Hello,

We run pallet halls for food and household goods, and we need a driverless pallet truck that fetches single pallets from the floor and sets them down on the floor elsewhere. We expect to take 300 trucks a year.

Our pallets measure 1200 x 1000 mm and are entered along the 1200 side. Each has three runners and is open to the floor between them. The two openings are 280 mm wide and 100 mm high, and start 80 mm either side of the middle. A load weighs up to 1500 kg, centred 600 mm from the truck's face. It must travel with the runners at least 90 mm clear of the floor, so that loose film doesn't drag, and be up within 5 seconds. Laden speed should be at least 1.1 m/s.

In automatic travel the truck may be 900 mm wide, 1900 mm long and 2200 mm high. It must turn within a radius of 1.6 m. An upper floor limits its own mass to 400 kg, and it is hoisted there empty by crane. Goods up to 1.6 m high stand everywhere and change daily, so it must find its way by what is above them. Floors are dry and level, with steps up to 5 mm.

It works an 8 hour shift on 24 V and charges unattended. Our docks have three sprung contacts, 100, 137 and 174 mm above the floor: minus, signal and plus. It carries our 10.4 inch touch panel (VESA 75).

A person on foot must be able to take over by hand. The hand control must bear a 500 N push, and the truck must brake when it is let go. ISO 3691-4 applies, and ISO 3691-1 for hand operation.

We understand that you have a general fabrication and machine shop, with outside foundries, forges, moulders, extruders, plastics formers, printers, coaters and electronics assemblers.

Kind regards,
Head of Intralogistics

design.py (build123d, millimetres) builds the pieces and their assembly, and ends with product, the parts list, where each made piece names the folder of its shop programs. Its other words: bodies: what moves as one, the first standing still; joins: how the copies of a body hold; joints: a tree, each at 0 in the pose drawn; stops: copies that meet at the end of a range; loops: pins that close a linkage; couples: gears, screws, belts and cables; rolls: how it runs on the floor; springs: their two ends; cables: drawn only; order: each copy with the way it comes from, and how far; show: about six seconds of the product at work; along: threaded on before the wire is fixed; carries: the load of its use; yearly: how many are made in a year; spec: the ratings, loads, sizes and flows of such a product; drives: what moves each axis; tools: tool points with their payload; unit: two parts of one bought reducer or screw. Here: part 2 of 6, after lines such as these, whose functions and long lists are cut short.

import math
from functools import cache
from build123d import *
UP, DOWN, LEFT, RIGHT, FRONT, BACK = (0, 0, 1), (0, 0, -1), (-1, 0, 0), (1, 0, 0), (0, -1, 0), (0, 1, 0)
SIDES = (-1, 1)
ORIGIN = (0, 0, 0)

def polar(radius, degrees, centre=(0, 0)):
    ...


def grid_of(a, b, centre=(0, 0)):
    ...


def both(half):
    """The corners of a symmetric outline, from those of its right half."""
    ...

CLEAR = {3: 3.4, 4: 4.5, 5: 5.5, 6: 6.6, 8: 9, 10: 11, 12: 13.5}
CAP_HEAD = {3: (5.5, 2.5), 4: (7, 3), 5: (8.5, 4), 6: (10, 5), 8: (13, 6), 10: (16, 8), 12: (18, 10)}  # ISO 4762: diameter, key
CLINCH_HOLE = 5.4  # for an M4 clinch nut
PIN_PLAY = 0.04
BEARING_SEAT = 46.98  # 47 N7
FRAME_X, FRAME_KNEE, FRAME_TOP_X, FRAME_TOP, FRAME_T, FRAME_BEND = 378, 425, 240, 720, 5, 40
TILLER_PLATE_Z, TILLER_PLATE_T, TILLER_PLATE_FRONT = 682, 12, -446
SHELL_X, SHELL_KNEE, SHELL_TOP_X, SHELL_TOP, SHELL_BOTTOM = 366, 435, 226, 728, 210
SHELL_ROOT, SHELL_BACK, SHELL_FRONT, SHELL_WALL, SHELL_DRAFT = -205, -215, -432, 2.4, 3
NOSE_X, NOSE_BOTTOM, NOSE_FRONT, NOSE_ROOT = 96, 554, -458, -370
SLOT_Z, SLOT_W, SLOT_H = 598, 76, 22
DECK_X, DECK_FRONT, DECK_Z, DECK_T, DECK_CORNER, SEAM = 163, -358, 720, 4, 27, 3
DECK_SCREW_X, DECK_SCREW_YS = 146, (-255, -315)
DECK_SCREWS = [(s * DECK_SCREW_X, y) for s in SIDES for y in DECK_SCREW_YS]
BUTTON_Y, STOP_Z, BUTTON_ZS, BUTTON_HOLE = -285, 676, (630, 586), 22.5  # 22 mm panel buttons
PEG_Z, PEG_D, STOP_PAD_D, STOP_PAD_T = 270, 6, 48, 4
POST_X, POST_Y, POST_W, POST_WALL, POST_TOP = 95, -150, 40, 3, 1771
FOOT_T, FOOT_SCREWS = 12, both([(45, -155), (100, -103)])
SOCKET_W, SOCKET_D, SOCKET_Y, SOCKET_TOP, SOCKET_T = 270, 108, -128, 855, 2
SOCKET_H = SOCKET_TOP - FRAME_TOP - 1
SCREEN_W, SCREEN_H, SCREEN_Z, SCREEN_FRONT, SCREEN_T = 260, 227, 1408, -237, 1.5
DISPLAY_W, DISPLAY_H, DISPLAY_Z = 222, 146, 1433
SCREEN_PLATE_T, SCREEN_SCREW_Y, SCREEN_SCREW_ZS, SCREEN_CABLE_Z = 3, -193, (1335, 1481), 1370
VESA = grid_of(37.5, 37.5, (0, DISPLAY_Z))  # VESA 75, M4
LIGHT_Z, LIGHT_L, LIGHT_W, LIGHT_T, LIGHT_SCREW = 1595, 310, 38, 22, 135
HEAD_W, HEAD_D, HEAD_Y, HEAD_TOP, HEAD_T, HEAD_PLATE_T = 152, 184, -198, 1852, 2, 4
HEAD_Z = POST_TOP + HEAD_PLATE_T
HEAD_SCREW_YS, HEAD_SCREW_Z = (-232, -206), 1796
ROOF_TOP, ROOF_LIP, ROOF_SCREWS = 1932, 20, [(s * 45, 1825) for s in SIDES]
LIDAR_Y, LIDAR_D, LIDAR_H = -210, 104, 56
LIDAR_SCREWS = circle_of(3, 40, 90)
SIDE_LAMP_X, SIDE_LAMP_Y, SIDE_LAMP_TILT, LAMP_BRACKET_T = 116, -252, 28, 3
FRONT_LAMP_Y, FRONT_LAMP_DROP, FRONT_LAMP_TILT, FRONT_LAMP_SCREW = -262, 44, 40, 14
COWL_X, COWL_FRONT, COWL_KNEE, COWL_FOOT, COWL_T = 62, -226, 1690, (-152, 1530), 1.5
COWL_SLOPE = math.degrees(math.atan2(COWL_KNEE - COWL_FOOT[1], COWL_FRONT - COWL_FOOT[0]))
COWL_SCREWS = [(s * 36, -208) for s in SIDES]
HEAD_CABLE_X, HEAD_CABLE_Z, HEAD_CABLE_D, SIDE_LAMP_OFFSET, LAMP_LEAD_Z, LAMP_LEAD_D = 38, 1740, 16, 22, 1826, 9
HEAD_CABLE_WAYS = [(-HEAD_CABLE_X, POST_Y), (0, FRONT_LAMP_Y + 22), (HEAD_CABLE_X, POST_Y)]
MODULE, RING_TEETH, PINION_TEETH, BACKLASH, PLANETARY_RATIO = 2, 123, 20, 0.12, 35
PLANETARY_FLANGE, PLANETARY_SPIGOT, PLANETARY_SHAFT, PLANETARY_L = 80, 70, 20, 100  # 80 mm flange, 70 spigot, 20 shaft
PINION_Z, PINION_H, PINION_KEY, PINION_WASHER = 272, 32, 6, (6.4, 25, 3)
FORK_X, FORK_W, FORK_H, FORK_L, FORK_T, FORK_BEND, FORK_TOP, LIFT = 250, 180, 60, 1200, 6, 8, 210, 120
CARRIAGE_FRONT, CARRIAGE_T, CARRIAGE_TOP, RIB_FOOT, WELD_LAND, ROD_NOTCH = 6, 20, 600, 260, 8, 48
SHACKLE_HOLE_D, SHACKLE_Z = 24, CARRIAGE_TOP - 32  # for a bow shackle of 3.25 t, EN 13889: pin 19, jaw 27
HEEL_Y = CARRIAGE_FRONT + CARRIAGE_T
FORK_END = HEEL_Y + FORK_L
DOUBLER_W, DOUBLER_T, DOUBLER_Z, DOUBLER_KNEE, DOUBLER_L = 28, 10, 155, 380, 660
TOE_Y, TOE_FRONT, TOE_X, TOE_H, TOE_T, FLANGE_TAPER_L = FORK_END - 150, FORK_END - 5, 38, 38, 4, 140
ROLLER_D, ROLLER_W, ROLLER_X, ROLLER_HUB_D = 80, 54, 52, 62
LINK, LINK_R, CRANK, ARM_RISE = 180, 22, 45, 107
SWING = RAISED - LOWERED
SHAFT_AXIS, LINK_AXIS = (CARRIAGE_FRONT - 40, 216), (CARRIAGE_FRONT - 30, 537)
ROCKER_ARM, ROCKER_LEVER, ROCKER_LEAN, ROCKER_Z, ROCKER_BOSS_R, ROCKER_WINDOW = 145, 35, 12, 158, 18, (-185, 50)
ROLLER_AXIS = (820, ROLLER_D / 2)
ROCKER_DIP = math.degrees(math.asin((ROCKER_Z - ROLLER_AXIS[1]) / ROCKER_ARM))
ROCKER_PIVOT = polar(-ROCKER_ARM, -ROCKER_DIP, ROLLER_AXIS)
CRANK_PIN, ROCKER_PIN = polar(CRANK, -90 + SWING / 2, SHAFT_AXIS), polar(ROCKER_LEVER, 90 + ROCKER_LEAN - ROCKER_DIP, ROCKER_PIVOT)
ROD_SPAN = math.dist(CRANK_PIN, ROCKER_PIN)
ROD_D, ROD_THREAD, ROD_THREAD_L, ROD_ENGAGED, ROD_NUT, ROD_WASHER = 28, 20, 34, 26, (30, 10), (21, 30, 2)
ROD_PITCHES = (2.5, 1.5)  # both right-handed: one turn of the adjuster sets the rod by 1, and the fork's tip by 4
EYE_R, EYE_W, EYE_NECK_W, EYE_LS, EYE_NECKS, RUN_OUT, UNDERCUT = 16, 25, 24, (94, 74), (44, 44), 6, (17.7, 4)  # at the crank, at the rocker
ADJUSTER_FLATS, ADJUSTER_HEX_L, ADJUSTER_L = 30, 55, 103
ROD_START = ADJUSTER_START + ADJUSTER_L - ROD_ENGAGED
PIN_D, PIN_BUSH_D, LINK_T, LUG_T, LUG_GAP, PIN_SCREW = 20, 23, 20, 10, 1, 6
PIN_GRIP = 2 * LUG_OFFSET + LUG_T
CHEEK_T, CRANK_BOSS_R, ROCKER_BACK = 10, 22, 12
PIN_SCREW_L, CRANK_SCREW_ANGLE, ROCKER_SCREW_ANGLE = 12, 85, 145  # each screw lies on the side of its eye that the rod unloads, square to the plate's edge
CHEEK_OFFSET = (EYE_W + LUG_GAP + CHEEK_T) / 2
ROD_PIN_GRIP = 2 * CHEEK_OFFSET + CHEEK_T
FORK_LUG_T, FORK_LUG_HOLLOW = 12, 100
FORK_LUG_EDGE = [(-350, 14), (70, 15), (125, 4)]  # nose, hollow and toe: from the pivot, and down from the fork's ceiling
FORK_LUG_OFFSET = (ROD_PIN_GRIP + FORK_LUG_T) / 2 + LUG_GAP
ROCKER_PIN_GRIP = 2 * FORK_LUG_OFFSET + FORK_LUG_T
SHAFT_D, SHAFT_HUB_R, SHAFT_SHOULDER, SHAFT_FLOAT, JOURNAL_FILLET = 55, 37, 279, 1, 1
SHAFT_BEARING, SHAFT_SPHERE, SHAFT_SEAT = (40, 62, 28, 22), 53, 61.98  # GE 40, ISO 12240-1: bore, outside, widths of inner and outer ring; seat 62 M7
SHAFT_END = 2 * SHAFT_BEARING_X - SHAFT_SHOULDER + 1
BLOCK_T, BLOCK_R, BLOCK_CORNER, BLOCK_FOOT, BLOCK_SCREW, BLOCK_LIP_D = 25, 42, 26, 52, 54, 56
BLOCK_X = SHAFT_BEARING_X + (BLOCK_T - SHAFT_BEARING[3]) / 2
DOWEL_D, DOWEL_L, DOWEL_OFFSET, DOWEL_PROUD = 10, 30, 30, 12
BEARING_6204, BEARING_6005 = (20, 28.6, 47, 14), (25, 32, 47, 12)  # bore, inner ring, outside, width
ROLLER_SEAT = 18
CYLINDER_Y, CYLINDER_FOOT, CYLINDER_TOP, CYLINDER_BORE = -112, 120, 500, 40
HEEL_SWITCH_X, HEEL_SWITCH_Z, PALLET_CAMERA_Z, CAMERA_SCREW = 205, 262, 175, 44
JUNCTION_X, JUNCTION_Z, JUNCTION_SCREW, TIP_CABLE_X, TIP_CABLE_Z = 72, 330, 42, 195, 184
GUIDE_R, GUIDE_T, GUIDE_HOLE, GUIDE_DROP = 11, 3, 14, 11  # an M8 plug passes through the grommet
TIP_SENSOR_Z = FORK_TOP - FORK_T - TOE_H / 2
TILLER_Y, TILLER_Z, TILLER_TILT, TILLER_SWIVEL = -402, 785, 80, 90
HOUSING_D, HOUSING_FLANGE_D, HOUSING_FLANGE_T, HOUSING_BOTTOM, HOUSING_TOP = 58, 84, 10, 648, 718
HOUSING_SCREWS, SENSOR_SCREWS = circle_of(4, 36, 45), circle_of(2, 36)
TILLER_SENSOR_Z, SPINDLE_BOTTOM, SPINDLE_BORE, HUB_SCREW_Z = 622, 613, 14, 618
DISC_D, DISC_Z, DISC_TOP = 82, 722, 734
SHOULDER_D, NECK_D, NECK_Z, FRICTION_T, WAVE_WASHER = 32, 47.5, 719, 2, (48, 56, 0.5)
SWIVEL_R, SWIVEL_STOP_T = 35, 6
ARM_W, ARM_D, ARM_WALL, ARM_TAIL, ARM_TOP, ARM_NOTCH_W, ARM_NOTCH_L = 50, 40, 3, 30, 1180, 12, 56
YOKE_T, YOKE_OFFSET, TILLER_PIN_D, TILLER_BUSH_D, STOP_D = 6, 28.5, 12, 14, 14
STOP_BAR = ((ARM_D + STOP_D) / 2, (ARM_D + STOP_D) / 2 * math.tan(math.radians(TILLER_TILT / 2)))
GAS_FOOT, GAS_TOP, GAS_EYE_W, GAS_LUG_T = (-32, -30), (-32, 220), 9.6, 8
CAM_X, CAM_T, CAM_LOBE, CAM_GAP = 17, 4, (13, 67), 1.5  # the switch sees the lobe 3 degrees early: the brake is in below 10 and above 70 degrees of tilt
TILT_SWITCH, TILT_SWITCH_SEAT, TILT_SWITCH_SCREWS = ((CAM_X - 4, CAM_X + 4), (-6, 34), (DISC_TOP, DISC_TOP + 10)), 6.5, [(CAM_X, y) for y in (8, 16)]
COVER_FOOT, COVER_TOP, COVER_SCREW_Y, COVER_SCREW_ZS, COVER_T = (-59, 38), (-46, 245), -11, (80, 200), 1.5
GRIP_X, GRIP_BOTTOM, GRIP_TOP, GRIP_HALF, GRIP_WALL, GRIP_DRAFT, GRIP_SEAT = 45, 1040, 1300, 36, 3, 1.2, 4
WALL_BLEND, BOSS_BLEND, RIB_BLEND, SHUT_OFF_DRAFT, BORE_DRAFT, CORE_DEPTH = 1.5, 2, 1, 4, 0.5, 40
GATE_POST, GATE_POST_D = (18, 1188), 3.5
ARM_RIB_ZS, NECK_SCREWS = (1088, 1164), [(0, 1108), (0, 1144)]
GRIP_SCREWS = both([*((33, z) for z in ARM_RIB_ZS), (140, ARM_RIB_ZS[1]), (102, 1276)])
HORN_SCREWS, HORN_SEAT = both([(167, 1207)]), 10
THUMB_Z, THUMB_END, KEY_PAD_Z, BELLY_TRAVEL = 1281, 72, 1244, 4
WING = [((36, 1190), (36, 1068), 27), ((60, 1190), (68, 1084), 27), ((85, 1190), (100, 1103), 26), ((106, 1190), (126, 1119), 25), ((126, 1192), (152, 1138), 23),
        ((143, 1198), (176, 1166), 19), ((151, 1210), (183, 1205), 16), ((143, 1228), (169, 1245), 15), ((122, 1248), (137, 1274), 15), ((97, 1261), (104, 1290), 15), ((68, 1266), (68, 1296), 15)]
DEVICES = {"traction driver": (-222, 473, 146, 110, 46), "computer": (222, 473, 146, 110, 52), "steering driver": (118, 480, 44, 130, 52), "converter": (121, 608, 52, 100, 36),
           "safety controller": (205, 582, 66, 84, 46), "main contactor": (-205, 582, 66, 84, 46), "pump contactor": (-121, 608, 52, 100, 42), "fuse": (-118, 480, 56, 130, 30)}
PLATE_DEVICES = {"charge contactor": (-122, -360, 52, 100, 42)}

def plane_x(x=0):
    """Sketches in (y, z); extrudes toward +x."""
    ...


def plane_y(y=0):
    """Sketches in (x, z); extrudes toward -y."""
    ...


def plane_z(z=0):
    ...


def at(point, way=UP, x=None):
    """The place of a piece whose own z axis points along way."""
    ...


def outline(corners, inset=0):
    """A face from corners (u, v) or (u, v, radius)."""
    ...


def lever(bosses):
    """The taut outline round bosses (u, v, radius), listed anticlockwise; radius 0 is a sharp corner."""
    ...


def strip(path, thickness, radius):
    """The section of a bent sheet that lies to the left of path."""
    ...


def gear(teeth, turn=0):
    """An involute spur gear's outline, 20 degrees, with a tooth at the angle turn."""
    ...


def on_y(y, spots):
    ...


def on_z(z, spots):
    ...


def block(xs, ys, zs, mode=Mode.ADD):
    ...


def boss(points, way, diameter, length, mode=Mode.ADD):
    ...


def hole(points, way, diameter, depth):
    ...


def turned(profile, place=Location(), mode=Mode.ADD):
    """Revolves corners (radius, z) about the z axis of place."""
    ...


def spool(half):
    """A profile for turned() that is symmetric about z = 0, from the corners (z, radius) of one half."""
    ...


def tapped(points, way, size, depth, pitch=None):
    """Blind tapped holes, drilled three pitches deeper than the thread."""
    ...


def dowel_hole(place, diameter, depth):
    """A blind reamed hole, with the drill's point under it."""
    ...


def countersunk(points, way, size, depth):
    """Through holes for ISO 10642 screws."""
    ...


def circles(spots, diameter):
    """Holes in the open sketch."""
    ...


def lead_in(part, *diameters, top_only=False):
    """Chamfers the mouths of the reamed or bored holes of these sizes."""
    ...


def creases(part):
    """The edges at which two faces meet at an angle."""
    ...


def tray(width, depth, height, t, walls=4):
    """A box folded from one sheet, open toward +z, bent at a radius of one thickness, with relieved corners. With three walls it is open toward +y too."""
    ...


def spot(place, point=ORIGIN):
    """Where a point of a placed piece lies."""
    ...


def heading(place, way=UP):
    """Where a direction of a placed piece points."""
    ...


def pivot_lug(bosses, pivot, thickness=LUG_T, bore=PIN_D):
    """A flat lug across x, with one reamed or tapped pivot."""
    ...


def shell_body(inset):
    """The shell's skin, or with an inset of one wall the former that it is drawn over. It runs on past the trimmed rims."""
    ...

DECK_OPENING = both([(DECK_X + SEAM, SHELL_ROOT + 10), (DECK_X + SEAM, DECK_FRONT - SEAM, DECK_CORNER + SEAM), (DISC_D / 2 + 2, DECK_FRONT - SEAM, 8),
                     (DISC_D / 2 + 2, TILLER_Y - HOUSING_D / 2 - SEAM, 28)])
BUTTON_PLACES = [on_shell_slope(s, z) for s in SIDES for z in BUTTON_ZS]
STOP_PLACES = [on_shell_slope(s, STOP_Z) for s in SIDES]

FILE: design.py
@cache
def make_shell():
    with BuildPart() as shell:
        add(shell_body(0))
        block((-400, 400), (NOSE_FRONT - 10, SHELL_BACK), (SHELL_BOTTOM, SHELL_TOP + 10), Mode.INTERSECT)
        add(shell_body(SHELL_WALL), mode=Mode.SUBTRACT)
        with BuildSketch(plane_z(SHELL_TOP - 25)):
            add(outline(DECK_OPENING))
        extrude(amount=30, mode=Mode.SUBTRACT)
        with BuildSketch(plane_y(NOSE_FRONT + 5)):
            with Locations((0, SLOT_Z)):
                RectangleRounded(SLOT_W, SLOT_H, 5)
        extrude(amount=10, mode=Mode.SUBTRACT)
        for place in BUTTON_PLACES + STOP_PLACES:
            hole([spot(place, (0, 0, 2))], heading(place, DOWN), BUTTON_HOLE, 8)
    return shell.part


@cache
def make_right_shell_lug():  # bonded under the shell's top
    lean = math.radians(SHELL_DRAFT)
    under = lambda y: SHELL_TOP - SHELL_WALL - 0.1 - (SHELL_ROOT - y) * math.tan(lean)
    front, back = DECK_SCREW_YS[1] - 13, DECK_SCREW_YS[0] + 13
    with BuildPart() as lug:
        with BuildSketch(plane_x(DECK_X + SEAM)):
            add(outline([(front, TILLER_PLATE_Z), (back, TILLER_PLATE_Z), (back, under(back)), (front, under(front))]))
        extrude(amount=24)
        block((DECK_SCREW_X - 13, DECK_X), (front, back), (TILLER_PLATE_Z, DECK_Z - 0.3))
        block((DECK_X, DECK_X + SEAM), (front, back), (TILLER_PLATE_Z, DECK_Z - 4))
        hole([(DECK_SCREW_X, y, DECK_Z) for y in DECK_SCREW_YS], DOWN, 10.4, DECK_Z - TILLER_PLATE_Z)
    return lug.part


@cache
def make_left_shell_lug():
    with BuildPart() as lug:
        add(mirror(make_right_shell_lug(), Plane.YZ, mode=Mode.PRIVATE))
    return lug.part


@cache
def make_peg_socket():  # bonded inside the shell's front
    bore = PEG_D / 2 + 0.2
    with BuildPart() as socket:
        turned([(bore, 0), (18, 0), (18, 3), (9, 6), (9, 20), (bore + 2, 20), (bore, 17)])
    return socket.part


@cache
def make_stop_pad():  # bonded inside the shell, to take a blow on the stop button
    with BuildPart() as pad:
        with BuildSketch():
            Circle(STOP_PAD_D / 2)
            circles([(0, 0)], BUTTON_HOLE)
        extrude(amount=STOP_PAD_T)
    return pad.part


@cache
def make_deck():
    with BuildPart() as deck:
        with BuildSketch():
            add(outline(both([(DECK_X, SHELL_BACK, 3), (DECK_X, DECK_FRONT, DECK_CORNER)])))
            circles(DECK_SCREWS, CLEAR[6])
        extrude(amount=DECK_T)
    return deck.part


CAMERA_PLATE_T = 3


@cache
def make_camera_plate():
    top = TILLER_PLATE_Z - TILLER_PLATE_T / 2
    with BuildPart() as plate:
        with BuildSketch():
            add(outline(both([(54, SLOT_Z - 18, 8), (54, top + 9, 8)])))
            with Locations((0, SLOT_Z)):
                RectangleRounded(SLOT_W - 2, SLOT_H - 2, 4, mode=Mode.SUBTRACT)
            circles([(s * CAMERA_SCREW, SLOT_Z) for s in SIDES], CLEAR[4])
            circles([(s * CAMERA_SCREW, top) for s in SIDES], CLEAR[5])
        extrude(amount=CAMERA_PLATE_T)
    return plate.part


# ---------------------------------------------------------------- Upright

POST_FRONT = POST_Y - POST_W / 2


@cache
def make_post_foot():
    with BuildPart() as foot:
        with BuildSketch():
            with Locations((0, SOCKET_Y)):
                RectangleRounded(SOCKET_W - 2 * SOCKET_T - 1, SOCKET_D - 2 * SOCKET_T - 1, 4)
            circles(FOOT_SCREWS, 10)
            circles([(s * POST_X, POST_Y) for s in SIDES], 30)
        extrude(amount=FOOT_T)
    return foot.part


@cache
def make_post():
    with BuildPart() as post:
        with BuildSketch(plane_z(FRAME_TOP + FOOT_T)):
            RectangleRounded(POST_W, POST_W, 2 * POST_WALL)
            RectangleRounded(POST_W - 2 * POST_WALL, POST_W - 2 * POST_WALL, POST_WALL, mode=Mode.SUBTRACT)
        extrude(amount=POST_TOP - FRAME_TOP - FOOT_T)
        hole([(POST_W / 2, 0, LIGHT_Z + s * LIGHT_SCREW) for s in SIDES], LEFT, 3, POST_WALL)
        hole([(POST_W / 2, 0, LIGHT_Z)], LEFT, 14, POST_WALL)  # light bar's lead
        hole([(-POST_W / 2, 0, z) for z in (SCREEN_CABLE_Z, HEAD_CABLE_Z)], RIGHT, HEAD_CABLE_D, POST_WALL)  # leads of the screen and the head
    return post.part


@cache
def make_post_socket():
    """Lies open side down on the rear frame."""
    with BuildPart() as socket:
        add(Pos(0, -SOCKET_T / 2) * tray(SOCKET_W, SOCKET_D - SOCKET_T, SOCKET_H, SOCKET_T, 3))
        with BuildSketch():
            with Locations(*((s * POST_X, POST_Y - SOCKET_Y) for s in SIDES)):
                RectangleRounded(POST_W + 0.4, POST_W + 0.4, 2 * POST_WALL)
        extrude(amount=SOCKET_T, mode=Mode.SUBTRACT)
    return socket.part


@cache
def make_socket_back():
    with BuildPart() as plate:
        with BuildSketch():
            add(outline(both([(SOCKET_W / 2, -SOCKET_H), (SOCKET_W / 2, 0, 2 * SOCKET_T)])))
        extrude(amount=SOCKET_T)
    return plate.part


@cache
def make_screen_plate():
    x, t = SCREEN_W / 2 - SCREEN_T, SCREEN_PLATE_T
    with BuildPart() as plate:
        with BuildSketch(plane_z(SCREEN_Z)):
            add(strip(both([(x, SCREEN_SCREW_Y - 12), (x, POST_FRONT)]), t, 4))
        extrude(amount=SCREEN_H / 2 - 10, both=True)
        hole(on_y(POST_FRONT, VESA), FRONT, CLEAR[4], t)
        hole([(0, POST_FRONT, SCREEN_CABLE_Z)], FRONT, 24, t)
        for s in SIDES:
            hole([(s * x, SCREEN_SCREW_Y, z) for z in SCREEN_SCREW_ZS], (-s, 0, 0), 3, t)
    return plate.part


@cache
def make_screen_case():
    """Its own y points down, and its z toward the posts."""
    with BuildPart() as case:
        add(tray(SCREEN_W, SCREEN_H, POST_FRONT - SCREEN_FRONT - 1, SCREEN_T))
        with BuildSketch():
            with Locations((0, SCREEN_Z - DISPLAY_Z)):
                RectangleRounded(DISPLAY_W, DISPLAY_H, 2)
        extrude(amount=SCREEN_T, mode=Mode.SUBTRACT)
        for s in SIDES:
            hole([(s * SCREEN_W / 2, SCREEN_Z - z, SCREEN_SCREW_Y - SCREEN_FRONT) for z in SCREEN_SCREW_ZS], (-s, 0, 0), CLEAR[3], SCREEN_T)
    return case.part


@cache
def make_type_plate():
    with BuildPart() as plate:
        with BuildSketch():
            RectangleRounded(106, 28, 2)
        extrude(amount=0.8)
    return plate.part


@cache
def make_head_plate():
    x, t, cross = HEAD_W / 2 - HEAD_T, HEAD_PLATE_T, POST_FRONT - 6
    front, back, lug = HEAD_Y - HEAD_D / 2, HEAD_Y + HEAD_D / 2, (HEAD_SCREW_YS[0] - 20, HEAD_SCREW_YS[1] + 20)
    with BuildPart() as plate:
        with BuildSketch(plane_z(POST_TOP)):
            add(outline(both([(HEAD_W / 2, front, 3), (HEAD_W / 2, cross), (POST_X + 26, cross, 6), (POST_X + 26, POST_Y + 26, 6), (HEAD_W / 2, POST_Y + 26), (HEAD_W / 2, back, 3)])))
            for s in SIDES:  # reliefs at the folded lugs
                add(outline([(s * (x - 12), lug[0] - 5, 2), (s * HEAD_W / 2, lug[0] - 5), (s * HEAD_W / 2, lug[1] + 5), (s * (x - 12), lug[1] + 5, 2)]), mode=Mode.SUBTRACT)
            circles([(s * FRONT_LAMP_SCREW, FRONT_LAMP_Y) for s in SIDES], CLEAR[5])
        extrude(amount=t)
        with BuildSketch(plane_y(lug[1])):
            add(strip(both([(-x, HEAD_SCREW_Z + 12), (-x, POST_TOP)]), t, t))
        extrude(amount=lug[1] - lug[0])
        hole(on_z(POST_TOP, COWL_SCREWS), UP, CLEAR[4], t)
        hole(on_z(POST_TOP, HEAD_CABLE_WAYS), UP, HEAD_CABLE_D, t)
        for s in SIDES:
            hole([(s * x, y, HEAD_SCREW_Z) for y in HEAD_SCREW_YS], (-s, 0, 0), 4, t)
    return plate.part


@cache
def make_head_box():
    """Lies open side down on the head plate."""
    with BuildPart() as box:
        add(tray(HEAD_W, HEAD_D, HEAD_TOP - HEAD_Z - 0.5, HEAD_T))
        hole([(x, LIDAR_Y - HEAD_Y + y, 0) for x, y in LIDAR_SCREWS], UP, CLEAR[5], HEAD_T)
        hole([(0, LIDAR_Y - HEAD_Y, 0)], UP, 24, HEAD_T)  # lidar's plug
        hole([(x, HEAD_D / 2, HEAD_TOP - z) for x, z in ROOF_SCREWS], FRONT, CLINCH_HOLE, HEAD_T)
        for s in SIDES:
            hole([(s * HEAD_W / 2, y - HEAD_Y, HEAD_TOP - HEAD_SCREW_Z) for y in HEAD_SCREW_YS], (-s, 0, 0), CLEAR[4], HEAD_T)
            hole([(s * HEAD_W / 2, SIDE_LAMP_Y - HEAD_Y + SIDE_LAMP_OFFSET, HEAD_TOP - LAMP_LEAD_Z)], (-s, 0, 0), LAMP_LEAD_D, HEAD_T)  # side lamp's lead
    return box.part


@cache
def make_lidar_roof():
    """Lies open side down; its rear wall laps the head box."""
    depth, gap = HEAD_D + HEAD_T, ROOF_TOP - HEAD_TOP
    with BuildPart() as roof:
        add(tray(HEAD_W, depth, gap + 40, HEAD_T))
        with BuildSketch(plane_x()):
            add(outline([(-depth, ROOF_LIP), (depth / 2 - 30, ROOF_LIP, 8), (depth / 2 - 30, gap - 1), (depth / 2 - HEAD_T, gap - 1), (depth / 2 - HEAD_T, 2 * gap), (-depth, 2 * gap)]))
        extrude(amount=HEAD_W, both=True, mode=Mode.SUBTRACT)
        for s in SIDES:
            block((s * (HEAD_W / 2 - HEAD_T), s * HEAD_W), (0, depth), (gap - 1, 2 * gap), Mode.SUBTRACT)
        hole([(x, depth / 2, ROOF_TOP - z) for x, z in ROOF_SCREWS], FRONT, CLEAR[4], HEAD_T)
    return roof.part


@cache
def make_lamp_bracket():
    """z = 0 is its middle, so that it serves both sides."""
    t, reach = LAMP_BRACKET_T, SIDE_LAMP_X + 13
    with BuildPart() as bracket:
        with BuildSketch():
            add(strip([(HEAD_W / 2, HEAD_SCREW_YS[1] + 12), (HEAD_W / 2, SIDE_LAMP_Y - t), (reach, SIDE_LAMP_Y - t)], t, t))
        extrude(amount=13, both=True)
        fillet(bracket.edges().filter_by(Axis.Y).group_by(Axis.X)[-1], 12)
        hole([(HEAD_W / 2, y, 0) for y in HEAD_SCREW_YS], RIGHT, CLEAR[4], t)
        hole([(SIDE_LAMP_X, SIDE_LAMP_Y, 0)], FRONT, CLEAR[6], t)
    return bracket.part


@cache
def make_lamp_cowl():
    t, bend = COWL_T, 2 * COWL_T
    knee = (COWL_FRONT, COWL_KNEE)
    slope, length = COWL_SLOPE, math.dist(knee, COWL_FOOT) - 5
    along = lambda run, rise: polar(rise, slope - 90, polar(run, slope, COWL_FOOT))
    with BuildPart() as cowl:
        with BuildSketch(plane_x()):
            add(strip([(COWL_SCREWS[0][1] + 14, POST_TOP), (COWL_FRONT, POST_TOP), knee, COWL_FOOT], t, t))
        extrude(amount=COWL_X - bend, both=True)
        with BuildSketch(Plane((0, *COWL_FOOT), x_dir=RIGHT, z_dir=(0, *polar(1, slope)))):
            add(strip(both([(-COWL_X, bend + 2), (-COWL_X, 0)]), t, t))
        extrude(amount=length)
        for s in SIDES:  # cheeks
            with BuildSketch(plane_x(s * (COWL_X - t / 2))):
                add(outline([along(0, bend + 1), along(0, 14), (along(0, 14)[0], POST_TOP - 3), (along(length, bend + 1)[0], POST_TOP - 3), along(length, bend + 1)]))
            extrude(amount=t / 2, both=True)
        hole([(-COWL_X, POST_Y - 2, HEAD_CABLE_Z)], RIGHT, HEAD_CABLE_D, 2 * COWL_X)
        hole(on_z(POST_TOP, COWL_SCREWS), DOWN, CLINCH_HOLE, t)
    return cowl.part


# ---------------------------------------------------------------- Fork unit and lift linkage

FORK_BOTTOM, FORK_CEILING, FORK_FLAT = FORK_TOP - FORK_H, FORK_TOP - FORK_T, FORK_W / 2 - FORK_T - FORK_BEND
BLOCK_SCREWS = [(s * BLOCK_X, SHAFT_AXIS[1] + k * BLOCK_SCREW) for s in SIDES for k in SIDES]
BLOCK_DOWELS = [(s * BLOCK_X, SHAFT_AXIS[1] - s * DOWEL_OFFSET) for s in SIDES]
JUNCTION_SCREWS = [(s * JUNCTION_X, JUNCTION_Z + k * JUNCTION_SCREW) for s in SIDES for k in SIDES]


@cache
def make_carriage_plate():
    """Stands out past the forks' sides and bottoms, so that their flanges are welded on both faces and round their tips."""
    edge, foot, notch = FORK_X + FORK_W / 2 + WELD_LAND, FORK_BOTTOM - WELD_LAND, [FORK_X + s * ROD_NOTCH / 2 for s in SIDES]
    with BuildPart() as plate:
        with BuildSketch(plane_y(HEEL_Y)):
            add(outline(both([(notch[0], foot), (notch[0], FORK_CEILING - WELD_LAND, 12), (notch[1], FORK_CEILING - WELD_LAND, 12), (notch[1], foot),
                              (edge, foot), (edge, 380, 80), (230, CARRIAGE_TOP, 40)])))
            circles(BLOCK_SCREWS, 12)
            circles(BLOCK_DOWELS, DOWEL_D)
            circles([(s * HEEL_SWITCH_X, HEEL_SWITCH_Z) for s in SIDES], 12)
            circles([(s * TIP_CABLE_X, TIP_CABLE_Z) for s in SIDES], 24)
            circles([(0, SHACKLE_Z)], SHACKLE_HOLE_D)
            with Locations((0, PALLET_CAMERA_Z)):
                RectangleRounded(SLOT_W - 6, SLOT_H, 6, mode=Mode.SUBTRACT)
        extrude(amount=CARRIAGE_T)
        lead_in(plate, DOWEL_D)
        tapped(on_y(CARRIAGE_FRONT, JUNCTION_SCREWS), BACK, 4, 8)
        countersunk([(s * CAMERA_SCREW, HEEL_Y, PALLET_CAMERA_Z) for s in SIDES], FRONT, 4, CARRIAGE_T)
    return plate.part


@cache
def make_carriage_rib():
    with BuildPart() as rib:
        with BuildSketch(plane_x()):
            add(lever([(CARRIAGE_FRONT, CYLINDER_TOP - 34, 0), (CARRIAGE_FRONT, CYLINDER_TOP + 28, 0), (CYLINDER_Y, CYLINDER_TOP, 22)]))
            add(outline([(CARRIAGE_FRONT, RIB_FOOT), (CARRIAGE_FRONT, CYLINDER_TOP), (-80, CYLINDER_TOP), (-80, CYLINDER_TOP - 60), (CARRIAGE_FRONT - 20, RIB_FOOT)]))
            circles([(CYLINDER_Y, CYLINDER_TOP)], PIN_D)
        extrude(amount=LUG_T / 2, both=True)
        lead_in(rib, PIN_D)
    return rib.part


@cache
def make_carriage_lug():
    """Runs down the plate as a rib."""
    return pivot_lug([(CARRIAGE_FRONT - 18, RIB_FOOT, 0), (CARRIAGE_FRONT, RIB_FOOT, 0), (CARRIAGE_FRONT, LINK_AXIS[1] + 45, 0), (*LINK_AXIS, 22)], LINK_AXIS)


def toe_side(y):
    """The toe's side, which runs in one line from the fork's full width to its nose."""
    return FORK_W / 2 - (FORK_W / 2 - TOE_X) * (y - TOE_Y) / (TOE_FRONT - TOE_Y), y


@cache
def make_fork():
    with BuildPart() as fork:
        with BuildSketch(plane_y(TOE_Y)):
            add(strip(both([(FORK_W / 2, FORK_BOTTOM), (FORK_W / 2, FORK_TOP)]), FORK_T, FORK_BEND))
        extrude(amount=TOE_Y - HEEL_Y)
        with BuildSketch(plane_z(FORK_CEILING)):
            add(outline(both([(FORK_FLAT, TOE_Y), (FORK_FLAT, TOE_Y + FORK_T), (*toe_side(TOE_Y + FORK_T), 3), (*toe_side(FORK_END), 10)])))
        extrude(amount=FORK_T)
        with BuildSketch(plane_z(FORK_CEILING)):  # window over the rocker
            with Locations((0, ROCKER_PIVOT[0] + sum(ROCKER_WINDOW) / 2)):
                RectangleRounded(2 * FORK_LUG_OFFSET - FORK_LUG_T, ROCKER_WINDOW[1] - ROCKER_WINDOW[0], 6)
        extrude(amount=FORK_T, mode=Mode.SUBTRACT)
        with BuildSketch(plane_x()):  # way in for the rocker's pin, and the taper of the flanges
            with Locations((ROCKER_PIVOT[0], FORK_BOTTOM)):
                SlotCenterToCenter(2 * (ROCKER_Z - FORK_BOTTOM), 30, rotation=90)
            add(outline([(TOE_Y - FLANGE_TAPER_L, FORK_BOTTOM), (TOE_Y, FORK_BOTTOM), (TOE_Y, FORK_CEILING - TOE_H)]))
        extrude(amount=FORK_W, both=True, mode=Mode.SUBTRACT)
    return fork.part


@cache
def make_heel_doubler():
    """Lies inside a fork's flange, on z = 0, and is welded to the carriage plate all round. It runs out where the fork's bending has died away."""
    with BuildPart() as doubler:
        with BuildSketch():
            add(outline([(0, 0), (DOUBLER_W, 0), (DOUBLER_W, DOUBLER_KNEE), (DOUBLER_T, DOUBLER_L, 4), (0, DOUBLER_L)]))
        extrude(amount=DOUBLER_T / 2, both=True)
    return doubler.part


@cache
def make_fork_toe():
    with BuildPart() as toe:
        with BuildSketch(plane_z(FORK_CEILING - TOE_H)):
            add(strip(both([toe_side(TOE_Y + 1.4), toe_side(TOE_FRONT)]), TOE_T, 5))
        extrude(amount=TOE_H)
        hole([(0, TOE_FRONT, TIP_SENSOR_Z)], FRONT, 12.5, TOE_T)
    return toe.part


@cache
def make_fork_lug():
    """Long enough to spread the push rod's thrust into the fork's top. It runs out over the roller in a slim toe, which bends with the top."""
    nose, hollow, toe = ((ROCKER_PIVOT[0] + reach, FORK_CEILING - depth) for reach, depth in FORK_LUG_EDGE)
    with BuildPart() as lug:
        add(pivot_lug([(nose[0], FORK_CEILING, 0), (*nose, 0), (*ROCKER_PIVOT, ROCKER_BOSS_R), (*hollow, 0), (*toe, 0), (toe[0], FORK_CEILING, 0)], ROCKER_PIVOT, FORK_LUG_T))
        fillet(lug.edges().filter_by(Axis.X).sort_by_distance((0, *hollow))[0], FORK_LUG_HOLLOW)
    return lug.part


@cache
def make_cable_guide():
    """Keeps the tip sensor's cable up under the fork, clear of floor and rollers."""
    with BuildPart() as guide:
        with BuildSketch():
            add(lever([(GUIDE_R, GUIDE_DROP, 0), (-GUIDE_R, GUIDE_DROP, 0), (0, 0, GUIDE_R)]))
            circles([(0, 0)], GUIDE_HOLE)
        extrude(amount=-GUIDE_T)
    return guide.part


@cache
def make_cross_shaft():
    """Its turned shoulders, not the welded levers, set the end float; the spherical bearings follow its bending and what welding draws it."""
    r, journal = SHAFT_D / 2, (SHAFT_BEARING[0] - PIN_PLAY) / 2
    with BuildPart() as shaft:
        turned(spool([(SHAFT_END, 0), (SHAFT_END, journal - 1), (SHAFT_END - 1, journal), (SHAFT_SHOULDER, journal, JOURNAL_FILLET), (SHAFT_SHOULDER, r - 1), (SHAFT_SHOULDER - 1, r)]))
    return shaft.part


def shaft_lever(length, boss_radius, thickness, bore):
    """A lever that is welded on the cross shaft; it points along its own x."""
    with BuildPart() as plate:
        with BuildSketch():
            add(lever([(0, 0, SHAFT_HUB_R), (length, 0, boss_radius)]))
            circles([(0, 0)], SHAFT_D + 0.3)
            circles([(length, 0)], bore)
        extrude(amount=thickness / 2, both=True)
        lead_in(plate, bore)
    return plate.part


@cache
def make_lift_arm():
    return shaft_lever(LINK, LINK_R, LINK_T, PIN_BUSH_D)


@cache
def make_crank():
    with BuildPart() as crank:
        add(shaft_lever(CRANK, CRANK_BOSS_R, CHEEK_T, PIN_D))
        hole([(CRANK, 0, 0)], (*polar(1, CRANK_SCREW_ANGLE), 0), PIN_SCREW, 1.5 * CRANK_BOSS_R)  # for the screw that keeps the pin from turning
    return crank.part

def shaft_block_blank():
    """Its shoulders reach past the shaft's axis, so the screws take the push rod's thrust straight from the cap."""
    seat, half, r = CARRIAGE_FRONT - SHAFT_AXIS[0], BLOCK_SCREW + 14, BLOCK_R
    foot = seat - BLOCK_FOOT
    with BuildPart() as bearing:
        with BuildSketch():
            add(outline([(seat, -half), (seat, half), (foot, half, 3), (foot, r, 3), (-r, r, BLOCK_CORNER), (-r, -r, BLOCK_CORNER), (foot, -r, 3), (foot, -half, 3)]))
            circles([(0, 0)], BLOCK_LIP_D)
        extrude(amount=BLOCK_T / 2, both=True)
        hole([(seat, s * BLOCK_SCREW, 0) for s in SIDES], LEFT, CLEAR[12], BLOCK_FOOT)
        dowel_hole(at((seat, DOWEL_OFFSET, 0), LEFT), DOWEL_D, DOWEL_PROUD + 1.5)  # the dowel takes the lift arm's shear
    return bearing.part


@cache
def make_shaft_block():
    """Its own x points at the carriage plate, and its z at the cranks."""
    with BuildPart() as bearing:
        add(shaft_block_blank())
        hole([(0, 0, BLOCK_T / 2)], DOWN, SHAFT_SEAT, SHAFT_BEARING[3])
        lead_in(bearing, SHAFT_SEAT, top_only=True)
    return bearing.part


@cache
def make_upper_link():
    with BuildPart() as link:
        with BuildSketch():
            add(lever([(0, 0, LINK_R), (LINK, 0, LINK_R)]))
            circles([(0, 0), (LINK, 0)], PIN_BUSH_D)
        extrude(amount=LINK_T / 2, both=True)
        lead_in(link, PIN_BUSH_D)
    return link.part


CRANK_SCREW_WAY, ROCKER_SCREW_WAY = ((0, *polar(1, angle)) for angle in (SWING / 2 - 90 + CRANK_SCREW_ANGLE, ROCKER_SCREW_ANGLE))


@cache
def make_rocker_plate():
    with BuildPart() as plate:
        with BuildSketch(plane_x()):
            add(lever([(*polar(-6, -ROCKER_DIP, ROCKER_PIVOT), ROCKER_BOSS_R), (*ROLLER_AXIS, 19), (*ROCKER_PIN, EYE_R), (*polar(ROCKER_BACK, ROCKER_SCREW_ANGLE, ROCKER_PIN), EYE_R)]))
            circles([ROCKER_PIVOT], PIN_BUSH_D)
            circles([ROLLER_AXIS, ROCKER_PIN], PIN_D)
        extrude(amount=CHEEK_T / 2, both=True)
        lead_in(plate, PIN_BUSH_D, PIN_D)
        hole([(0, *ROCKER_PIN)], ROCKER_SCREW_WAY, PIN_SCREW, 2 * EYE_R)  # for the screw that keeps the pin from turning
    return plate.part


ROD_MOUTHS = [(ROD_START, UP), (ROD_SPAN - EYE_NECKS[1], DOWN)]


@cache
def make_push_rod():
    """Lies along z, from the adjuster to the rocker's eye."""
    with BuildPart() as rod:
        boss([(0, 0, ROD_START)], UP, ROD_D, ROD_MOUTHS[1][0] - ROD_START)
        for z, way in ROD_MOUTHS:
            tapped([(0, 0, z)], way, ROD_THREAD, ROD_THREAD_L, ROD_PITCHES[1])
    return rod.part


def rod_stud(root, tip):
    r = ROD_THREAD / 2
    turned([(0, root), (r, root), (r, tip - 1.5), (r - 1.5, tip), (0, tip)])


@cache
def make_rod_adjuster():
    """Levels the fork. With the forks up it lies, with both lock nuts, in the open channel behind the heel, where spanners reach it from below."""
    with BuildPart() as adjuster:
        hexagon(ADJUSTER_FLATS, 0, ADJUSTER_HEX_L)
        rod_stud(ADJUSTER_HEX_L, ADJUSTER_L)
        tapped([ORIGIN], UP, ROD_THREAD, ROD_THREAD_L, ROD_PITCHES[0])
    return adjuster.part


def eye_blank(length):
    """A rod eye's head, on x, with a neck of that length along z."""
    with BuildPart() as blank:
        with BuildSketch(plane_x()):
            Circle(EYE_R)
            Rectangle(EYE_NECK_W, length, align=(Align.CENTER, Align.MIN))
            circles([(0, 0)], PIN_BUSH_D)
        extrude(amount=EYE_W / 2, both=True)
        lead_in(blank, PIN_BUSH_D)
    return blank.part


@cache
def make_rod_eye():
    """M20 x 2.5, at the crank."""
    with BuildPart() as eye:
        add(eye_blank(EYE_NECKS[0]))
        rod_stud(EYE_NECKS[0], EYE_LS[0])
    return eye.part


@cache
def make_fine_rod_eye():
    """M20 x 1.5, at the rocker. It is screwed home on its shoulder, and needs no nut."""
    with BuildPart() as eye:
        add(eye_blank(EYE_NECKS[1]))
        boss([(0, 0, EYE_NECKS[1])], UP, *UNDERCUT)
        rod_stud(EYE_NECKS[1] + UNDERCUT[1], EYE_LS[1])
    return eye.part


CLIP_GROOVE = {12: (11.5, 1.1), 20: (19, 1.3), 25: (23.9, 1.3)}  # DIN 471: diameter, width
PIN_END_PLAY = 0.4


def headed_pin(diameter, grip):
    """The head bears on z = 0, and the shank points to -z."""
    r, head = (diameter - PIN_PLAY) / 2, diameter / 2 + 3
    groove, width = CLIP_GROOVE[diameter][0] / 2, CLIP_GROOVE[diameter][1]
    near = -grip - PIN_END_PLAY
    far = near - width
    with BuildPart() as pin:
        turned([(0, 3), (head - 0.5, 3), (head, 2.5), (head, 0), (r, 0, 0.5), (r, near), (groove, near), (groove, far), (r, far), (r, far - 2), (r - 1, far - 3), (0, far - 3)])
    return pin.part


@cache
def make_link_pin():
    return headed_pin(PIN_D, PIN_GRIP)


@cache
def make_rocker_pin():
    return headed_pin(PIN_D, ROCKER_PIN_GRIP)


@cache
def make_crank_pin():
    return headed_pin(PIN_D, ROD_PIN_GRIP)


@cache
def make_rod_pin():
    """Shut in between the fork's lugs."""
    with BuildPart() as pin:
        Cylinder((PIN_D - PIN_PLAY) / 2, ROD_PIN_GRIP)
        chamfer(pin.edges().filter_by(GeomType.CIRCLE), 0.8)
    return pin.part


ROLLER_BEARING_XS = (ROLLER_X - ROLLER_W / 2 + ROLLER_SEAT - BEARING_6204[3], ROLLER_X + ROLLER_W / 2 - ROLLER_SEAT)
AXLE_END, AXLE_CAP_T = ROLLER_BEARING_XS[1] + BEARING_6204[3], 6


@cache
def make_roller_axle():
    r, collar, end = BEARING_6204[0] / 2, CHEEK_OFFSET - CHEEK_T / 2, AXLE_END - 0.5
    with BuildPart() as axle:
        turned(spool([(end, 0), (end, r - 1), (end - 1, r), (collar, r), (collar, 14)]))
        for s in SIDES:
            tapped([(0, 0, s * end)], (0, 0, -s), 8, 18)
    return axle.part


def sleeve(bore, outside, length):
    """A turned tube on z = 0, with broken edges."""
    a, b = bore / 2, outside / 2
    with BuildPart() as tube:
        turned([(a + 0.3, 0), (b - 0.3, 0), (b, 0.3), (b, length - 0.3), (b - 0.3, length), (a + 0.3, length), (a, length - 0.3), (a, 0.3)])
    return tube.part


@cache
def make_axle_spacer():
    return sleeve(20.5, 27, ROLLER_BEARING_XS[0] - ROD_PIN_GRIP / 2)


@cache
def make_bearing_spacer():
    return sleeve(20.5, 27, ROLLER_W - 2 * ROLLER_SEAT)


@cache
def make_axle_cap():
    with BuildPart() as cap:
        turned([(0, 0), (13.5, 0), (13.5, AXLE_CAP_T - 0.5), (13, AXLE_CAP_T), (0, AXLE_CAP_T)])
        countersunk([(0, 0, AXLE_CAP_T)], DOWN, 8, AXLE_CAP_T)
    return cap.part


# ---------------------------------------------------------------- Steering pinion

PINION_KEYWAY = PLANETARY_SHAFT / 2 + 2.8  # DIN 6885, 6 x 6


@cache
def make_steering_pinion():
    with BuildPart() as pinion:
        with BuildSketch():
            add(gear(PINION_TEETH))
            circles([(0, 0)], PLANETARY_SHAFT)
            add(outline([(0, -PINION_KEY / 2), (PINION_KEYWAY, -PINION_KEY / 2), (PINION_KEYWAY, PINION_KEY / 2), (0, PINION_KEY / 2)]), mode=Mode.SUBTRACT)
        extrude(amount=PINION_H)
    return pinion.part


# ---------------------------------------------------------------- Tiller

HOUSING_FLANGE_Z = TILLER_PLATE_Z - TILLER_PLATE_T - HOUSING_FLANGE_T


@cache
def make_tiller_housing():
    r, flange, seat, width = HOUSING_D / 2, HOUSING_FLANGE_D / 2, BEARING_SEAT / 2, BEARING_6005[3]
    low, high, z = HOUSING_BOTTOM, HOUSING_TOP, HOUSING_FLANGE_Z
    with BuildPart() as housing:
        turned([(seat + 0.6, low), (r - 0.6, low), (r, low + 0.6), (r, z), (flange, z), (flange, z + HOUSING_FLANGE_T), (r, z + HOUSING_FLANGE_T), (r, high - 1), (r - 1, high),
                (seat + 0.6, high), (seat, high - 0.6), (seat, high - width), (21, high - width), (21, low + width), (seat, low + width), (seat, low + 0.6)])
        hole(on_z(z, HOUSING_SCREWS), UP, CLEAR[5], HOUSING_FLANGE_T)
        hole(on_z(z, SENSOR_SCREWS), UP, 4, HOUSING_FLANGE_T)
    return housing.part


@cache
def make_tiller_spacer():
    return sleeve(25.5, 32, HOUSING_TOP - HOUSING_BOTTOM - 2 * BEARING_6005[3])


@cache
def make_tiller_spindle():
    r, bore, disc = BEARING_6005[0] / 2, SPINDLE_BORE / 2, DISC_D / 2
    groove, width = CLIP_GROOVE[25][0] / 2, CLIP_GROOVE[25][1]
    with BuildPart() as spindle:
        turned([(bore, SPINDLE_BOTTOM), (r - 1, SPINDLE_BOTTOM), (r, SPINDLE_BOTTOM + 1), (r, HOUSING_BOTTOM - width), (groove, HOUSING_BOTTOM - width), (groove, HOUSING_BOTTOM), (r, HOUSING_BOTTOM),
                (r, HOUSING_TOP), (SHOULDER_D / 2, HOUSING_TOP), (SHOULDER_D / 2, NECK_Z), (NECK_D / 2, NECK_Z), (NECK_D / 2, DISC_Z),
                (disc, DISC_Z), (disc, DISC_TOP - 1), (disc - 1, DISC_TOP), (bore + 1.5, DISC_TOP), (bore, DISC_TOP - 1.5)])
        hole([(0, SWIVEL_R, DISC_Z)], UP, 6, DISC_TOP - DISC_Z)  # for the swivel's stop screw
        tapped(on_z(DISC_TOP, TILT_SWITCH_SCREWS), DOWN, 3, 7)
    return spindle.part


@cache
def make_friction_ring():
    """The wave washer presses it on the housing's rim, outside the bearing, with 150 N: about 0.8 N m keeps the tiller where it is let go."""
    with BuildPart() as disc:
        with BuildSketch():
            Circle(WAVE_WASHER[1] / 2)
            circles([(0, 0)], WAVE_WASHER[0])
        extrude(amount=FRICTION_T)
    return disc.part


@cache
def make_swivel_stop():
    """The head of the screw under the spindle's disc meets it at full lock."""
    face = TILLER_Y - CAP_HEAD[6][0] / 2
    with BuildPart() as stop:
        with BuildSketch(plane_x()):
            add(outline([(face, TILLER_PLATE_Z), (face, DISC_Z - 1), (face - 5, DISC_Z - 1), (face - 33, TILLER_PLATE_Z + 8), (face - 33, TILLER_PLATE_Z)]))
        extrude(amount=SWIVEL_STOP_T / 2, both=True)
    return stop.part


@cache
def make_yoke_cheek():
    foot = DISC_TOP - TILLER_Z
    with BuildPart() as cheek:
        with BuildSketch(plane_x()):
            add(lever([(-16, foot, 0), (16, foot, 0), (*STOP_BAR, 14), (0, 0, 22)]))
            circles([(0, 0)], TILLER_PIN_D)
            circles([STOP_BAR], STOP_D + 0.2)
        extrude(amount=YOKE_T / 2, both=True)
        lead_in(cheek, TILLER_PIN_D)
    return cheek.part


@cache
def make_stop_bar():
    """The arm meets it upright, and the arm's tail when it is fully down."""
    with BuildPart() as bar:
        Cylinder(STOP_D / 2, 2 * YOKE_OFFSET + YOKE_T)
    return bar.part


@cache
def make_yoke_spring_lug():
    foot = DISC_TOP - TILLER_Z
    return pivot_lug([(GAS_FOOT[0] - 1, foot, 0), (GAS_FOOT[0] + 18, foot, 0), (*GAS_FOOT, 8)], GAS_FOOT, GAS_LUG_T, 6)


@cache
def make_arm_spring_lug():
    return pivot_lug([(-ARM_D / 2, GAS_TOP[1] - 14, 0), (-ARM_D / 2, GAS_TOP[1] + 14, 0), (*GAS_TOP, 8)], GAS_TOP, GAS_LUG_T, 6)


@cache
def make_brake_cam():
    """Hooks round the front of the arm's tail. Its lobe covers the tilt switch only between the two brake zones."""
    r, front = TILLER_Z - TILT_SWITCH[2][1] - CAM_GAP, -ARM_D / 2
    start, middle, end = (polar(r, -90 - angle) for angle in (CAM_LOBE[0], sum(CAM_LOBE) / 2, CAM_LOBE[1]))
    with BuildPart() as cam:
        with BuildSketch(plane_x()):
            with BuildLine():
                ThreePointArc(start, middle, end)
                Polyline(end, (front, -4), (front, -ARM_TAIL), (start[0], -ARM_TAIL), start)
            make_face()
        extrude(amount=CAM_T / 2, both=True)
    return cam.part


@cache
def make_tiller_arm():
    with BuildPart() as arm:
        with BuildSketch(plane_z(-ARM_TAIL)):
            RectangleRounded(ARM_W, ARM_D, 2 * ARM_WALL)
            RectangleRounded(ARM_W - 2 * ARM_WALL, ARM_D - 2 * ARM_WALL, ARM_WALL, mode=Mode.SUBTRACT)
        extrude(amount=ARM_TOP - TILLER_Z + ARM_TAIL)
        hole([(-ARM_W / 2, 0, 0)], RIGHT, 20, ARM_W)
        hole([(-ARM_W / 2, COVER_SCREW_Y, z) for z in COVER_SCREW_ZS], RIGHT, 3, ARM_W)
        hole([(x, ARM_D / 2, z - TILLER_Z) for x, z in NECK_SCREWS], FRONT, 3, ARM_WALL)
        with BuildSketch(plane_y(ARM_WALL - ARM_D / 2)):  # lets the cable's M8 plug past the sleeve, and the cable out when the arm is down
            with Locations((0, -ARM_TAIL)):
                SlotOverall(2 * ARM_NOTCH_L, ARM_NOTCH_W, rotation=90)
        extrude(amount=ARM_WALL, mode=Mode.SUBTRACT)
    return arm.part


@cache
def make_arm_sleeve():
    return sleeve(TILLER_BUSH_D, 19.8, ARM_W)


@cache
def make_tiller_pin():
    return headed_pin(TILLER_PIN_D, 2 * YOKE_OFFSET + YOKE_T)


@cache
def make_spring_cover():
    """Hides the gas spring; open at its foot and toward the arm."""
    t, length = COVER_T, math.dist(COVER_FOOT, COVER_TOP)
    lean = math.degrees(math.atan2(COVER_TOP[0] - COVER_FOOT[0], COVER_TOP[1] - COVER_FOOT[1]))
    place = Pos(0, *COVER_FOOT) * Rot(X=-90 - lean)
    with BuildPart() as channel:
        add(Pos(0, -length / 2) * tray(ARM_W + 2 * t, length, 80, t, 3))
        block((-ARM_W / 2, ARM_W / 2), (-length - 1, 0), (-ARM_D / 2 - 1 - COVER_TOP[0], 80), Mode.SUBTRACT)
    with BuildPart() as cover:
        add(place * channel.part)
        block((-ARM_W, ARM_W), (COVER_SCREW_Y + 7, 80), (0, 2 * COVER_TOP[1]), Mode.SUBTRACT)
        hole([(-ARM_W, COVER_SCREW_Y, z) for z in COVER_SCREW_ZS], RIGHT, CLEAR[3], 2 * ARM_W)
    return cover.part


MODULE_BOX = ((-30, 30), (-20, 20), (1200, GRIP_TOP - GRIP_WALL - 0.6))
GRIP_SLOPE = math.tan(math.radians(GRIP_DRAFT))


def wing_section(inner, outer, half, inset):
    """One shell's share of a section, run on past the parting."""
    a, b = Vector(inner[0], 0, inner[1]), Vector(outer[0], 0, outer[1])
    plane = Plane((a + b) / 2, x_dir=a - b, z_dir=(a - b).cross(Vector(FRONT)))
    length, height = (a - b).length / 2 - inset, half - inset
    return plane * outline([(x, y, 0.85 * min(length, height)) if y > 0 else (x, y) for x, y in both([(length + 0.1, -2), (length - 0.05 * height, height)])]).outer_wire()


def drafted(corners, depth, draft=GRIP_DRAFT):
    """A prism from the parting toward -y that narrows with the draft; corners are (x, z)."""
    return plane_y() * Solid.extrude_taper(outline(corners), (0, 0, depth), draft)


def off_parting(edges):
    return [e for e in edges if (e @ 0.5).Y < -0.5]


@cache
def head_body(inset):
    """One half of the tiller head's skin, from the parting toward -y; with an inset of one wall, its room."""
    with BuildPart() as wing:  # hand guard and grip in one sweep
        add(Solid.make_loft([wing_section(*row, inset) for row in WING]))
        with BuildSketch(plane_z(KEY_PAD_Z)):
            add(outline([(0, 5), (0, -40), (THUMB_END + 1 + inset + 40 * GRIP_SLOPE, -40), (THUMB_END + 1 + inset - 5 * GRIP_SLOPE, 5)]))
        extrude(amount=70, mode=Mode.SUBTRACT)
        block((0, 200), (0, 10), (GRIP_BOTTOM, GRIP_TOP + 10), Mode.SUBTRACT)
    with BuildPart() as body:
        add(plane_y() * Solid.extrude_taper(outline(both([(31, GRIP_BOTTOM), (GRIP_X, GRIP_BOTTOM + 24, 14), (GRIP_X, GRIP_TOP, 9)]), inset), (0, 0, GRIP_HALF), GRIP_DRAFT))
        with BuildSketch(plane_x()):
            add(outline(both([(26, GRIP_BOTTOM - 5), (GRIP_HALF - 1, GRIP_BOTTOM + 45, 60), (GRIP_HALF - 1, GRIP_TOP - 40, 60), (26, GRIP_TOP + 5)]), inset))
        extrude(amount=2 * GRIP_X, both=True, mode=Mode.INTERSECT)
        fillet([e for e in creases(body.part) if max(v.Y for v in e.vertices()) < -10 and (e @ 0.5).Z > GRIP_BOTTOM + inset + 1], 7 - inset)
        add([wing.part, mirror(wing.part, Plane.YZ, mode=Mode.PRIVATE)])
        fillet([e for e in off_parting(creases(body.part)) if abs(abs((e @ 0.5).X) - GRIP_X + inset) < 1], WALL_BLEND + inset / 2)  # the wings' roots
        if inset:
            fillet(off_parting(creases(body.part)), WALL_BLEND)
    return body.part


def cones(spots, start, radius, draft=GRIP_DRAFT):
    """Pins from a depth toward the shell's face, which widen with the draft."""
    end = radius + CORE_DEPTH * math.tan(math.radians(draft))
    return [at((x, -start, z), FRONT, RIGHT if x < 0 else LEFT) * Solid.make_cone(radius, end, CORE_DEPTH) for x, z in spots]


@cache
def head_skin(wells):
    """The outside of a shell. The back has the wells for most screws' heads, the front those at the guard's tips."""
    with BuildPart() as skin:
        add(head_body(0))
        add(cones(GRIP_SCREWS, GRIP_SEAT, 4.3) + cones(NECK_SCREWS, ARM_D / 2 + GRIP_SEAT, 4.3) if wells else cones(HORN_SCREWS, HORN_SEAT, 4.3), mode=Mode.SUBTRACT)
    return skin.part


@cache
def head_notches():
    """The ways through the rim for the arm, the belly button's stem and the thumb wheels' shaft. They run on past the skin, and lean so that the mould's halves shut on a slope."""
    notches = []
    for x, z, height, depth, corner, axis in ((ARM_W / 2 + 1.4, GRIP_BOTTOM + 3, 16, ARM_D / 2 + 0.2, 5, Axis.Z), (12.5, GRIP_TOP, 10, 12.5, 12, Axis.Z), (GRIP_X + 5, THUMB_Z, 11, 5.5, 5, Axis.X)):
        notch = drafted(both([(x, z - height / 2), (x, z + height / 2)]), depth, SHUT_OFF_DRAFT)
        notches.append(notch.fillet(corner, notch.faces().sort_by(Axis.Y)[0].edges().filter_by(axis)))
    return notches


@cache
def head_room(wells):
    """The inside of a shell: three ribs hold the control module, and two more close on the arm between the screws. The gate is on the end of a post, which faces open room in the other shell."""
    heads, threads, necks = (GRIP_SCREWS, HORN_SCREWS, NECK_SCREWS) if wells else (HORN_SCREWS, GRIP_SCREWS, [])
    floor, root = MODULE_BOX[2][0] - 0.4, 1 + CORE_DEPTH * GRIP_SLOPE / 2
    module, arm = (MODULE_BOX[0][1] + 0.6, MODULE_BOX[1][1] + 0.2), (ARM_W / 2 + 0.6, ARM_D / 2)
    pockets = {floor + 16: module, THUMB_Z - 14: module} | dict.fromkeys(ARM_RIB_ZS, arm)
    with BuildPart() as ribs:
        for z in (floor - 1, *pockets):
            with BuildSketch(plane_x()):
                add(outline([(0, z - 1), (0, z + 1), (-CORE_DEPTH, z + root), (-CORE_DEPTH, z - root)]))
            extrude(amount=200 if z in ARM_RIB_ZS else GRIP_X - 1, both=True)
        add(cones(heads, 0, 6.3) + cones(threads, 0, 4.2) + cones(necks, ARM_D / 2, 6.3) + cones([GATE_POST], 0, GATE_POST_D / 2))
        fillet([e for e in ribs.edges(Select.NEW) if abs((e % 0.5).Y) > 0.9], BOSS_BLEND)
    with BuildPart() as bores:
        add(cones(heads, 0, 2.3, -BORE_DRAFT) + cones(threads, 0, 1.78, -BORE_DRAFT) + cones(necks, ARM_D / 2, 1.75, -BORE_DRAFT))
        add(head_body(GRIP_WALL), mode=Mode.INTERSECT)
    with BuildPart() as room:
        add(head_body(GRIP_WALL))
        add(ribs.part, mode=Mode.SUBTRACT)
        fillet(off_parting(room.edges(Select.NEW)), RIB_BLEND)
        add([bores.part, *head_notches(), *(drafted(both([(x, z - 5), (x, z + 5)]), depth) for z, (x, depth) in pockets.items())])
        boss([(0, 0, floor + 4)], DOWN, 20, 10)  # round the module's socket
        if not wells:
            with BuildSketch(plane_y(-25)):
                with Locations((0, KEY_PAD_Z)):
                    RectangleRounded(59, 31, 7)
            extrude(amount=12)
    return room.part


def head_shell(wells):
    with BuildPart() as shell:
        add(head_skin(wells))
        add(head_room(wells), mode=Mode.SUBTRACT)
    return shell.part


@cache
def make_head_front():
    return head_shell(False)


@cache
def make_head_back():
    """Turned round when fitted."""
    return head_shell(True)


# ---------------------------------------------------------------- Electrical panel and I/O board

def device_screws(name):
    """A device's screws about its own middle."""
    _, _, width, height, _ = (DEVICES | PLATE_DEVICES)[name]
    return grid_of(width / 2 - 7, height / 2 - 7) if width > 100 else [(0, s * (height / 2 - 6)) for s in SIDES]


DEVICE_SCREWS = [(DEVICES[name][0] + x, DEVICES[name][1] + z) for name in DEVICES for x, z in device_screws(name)]
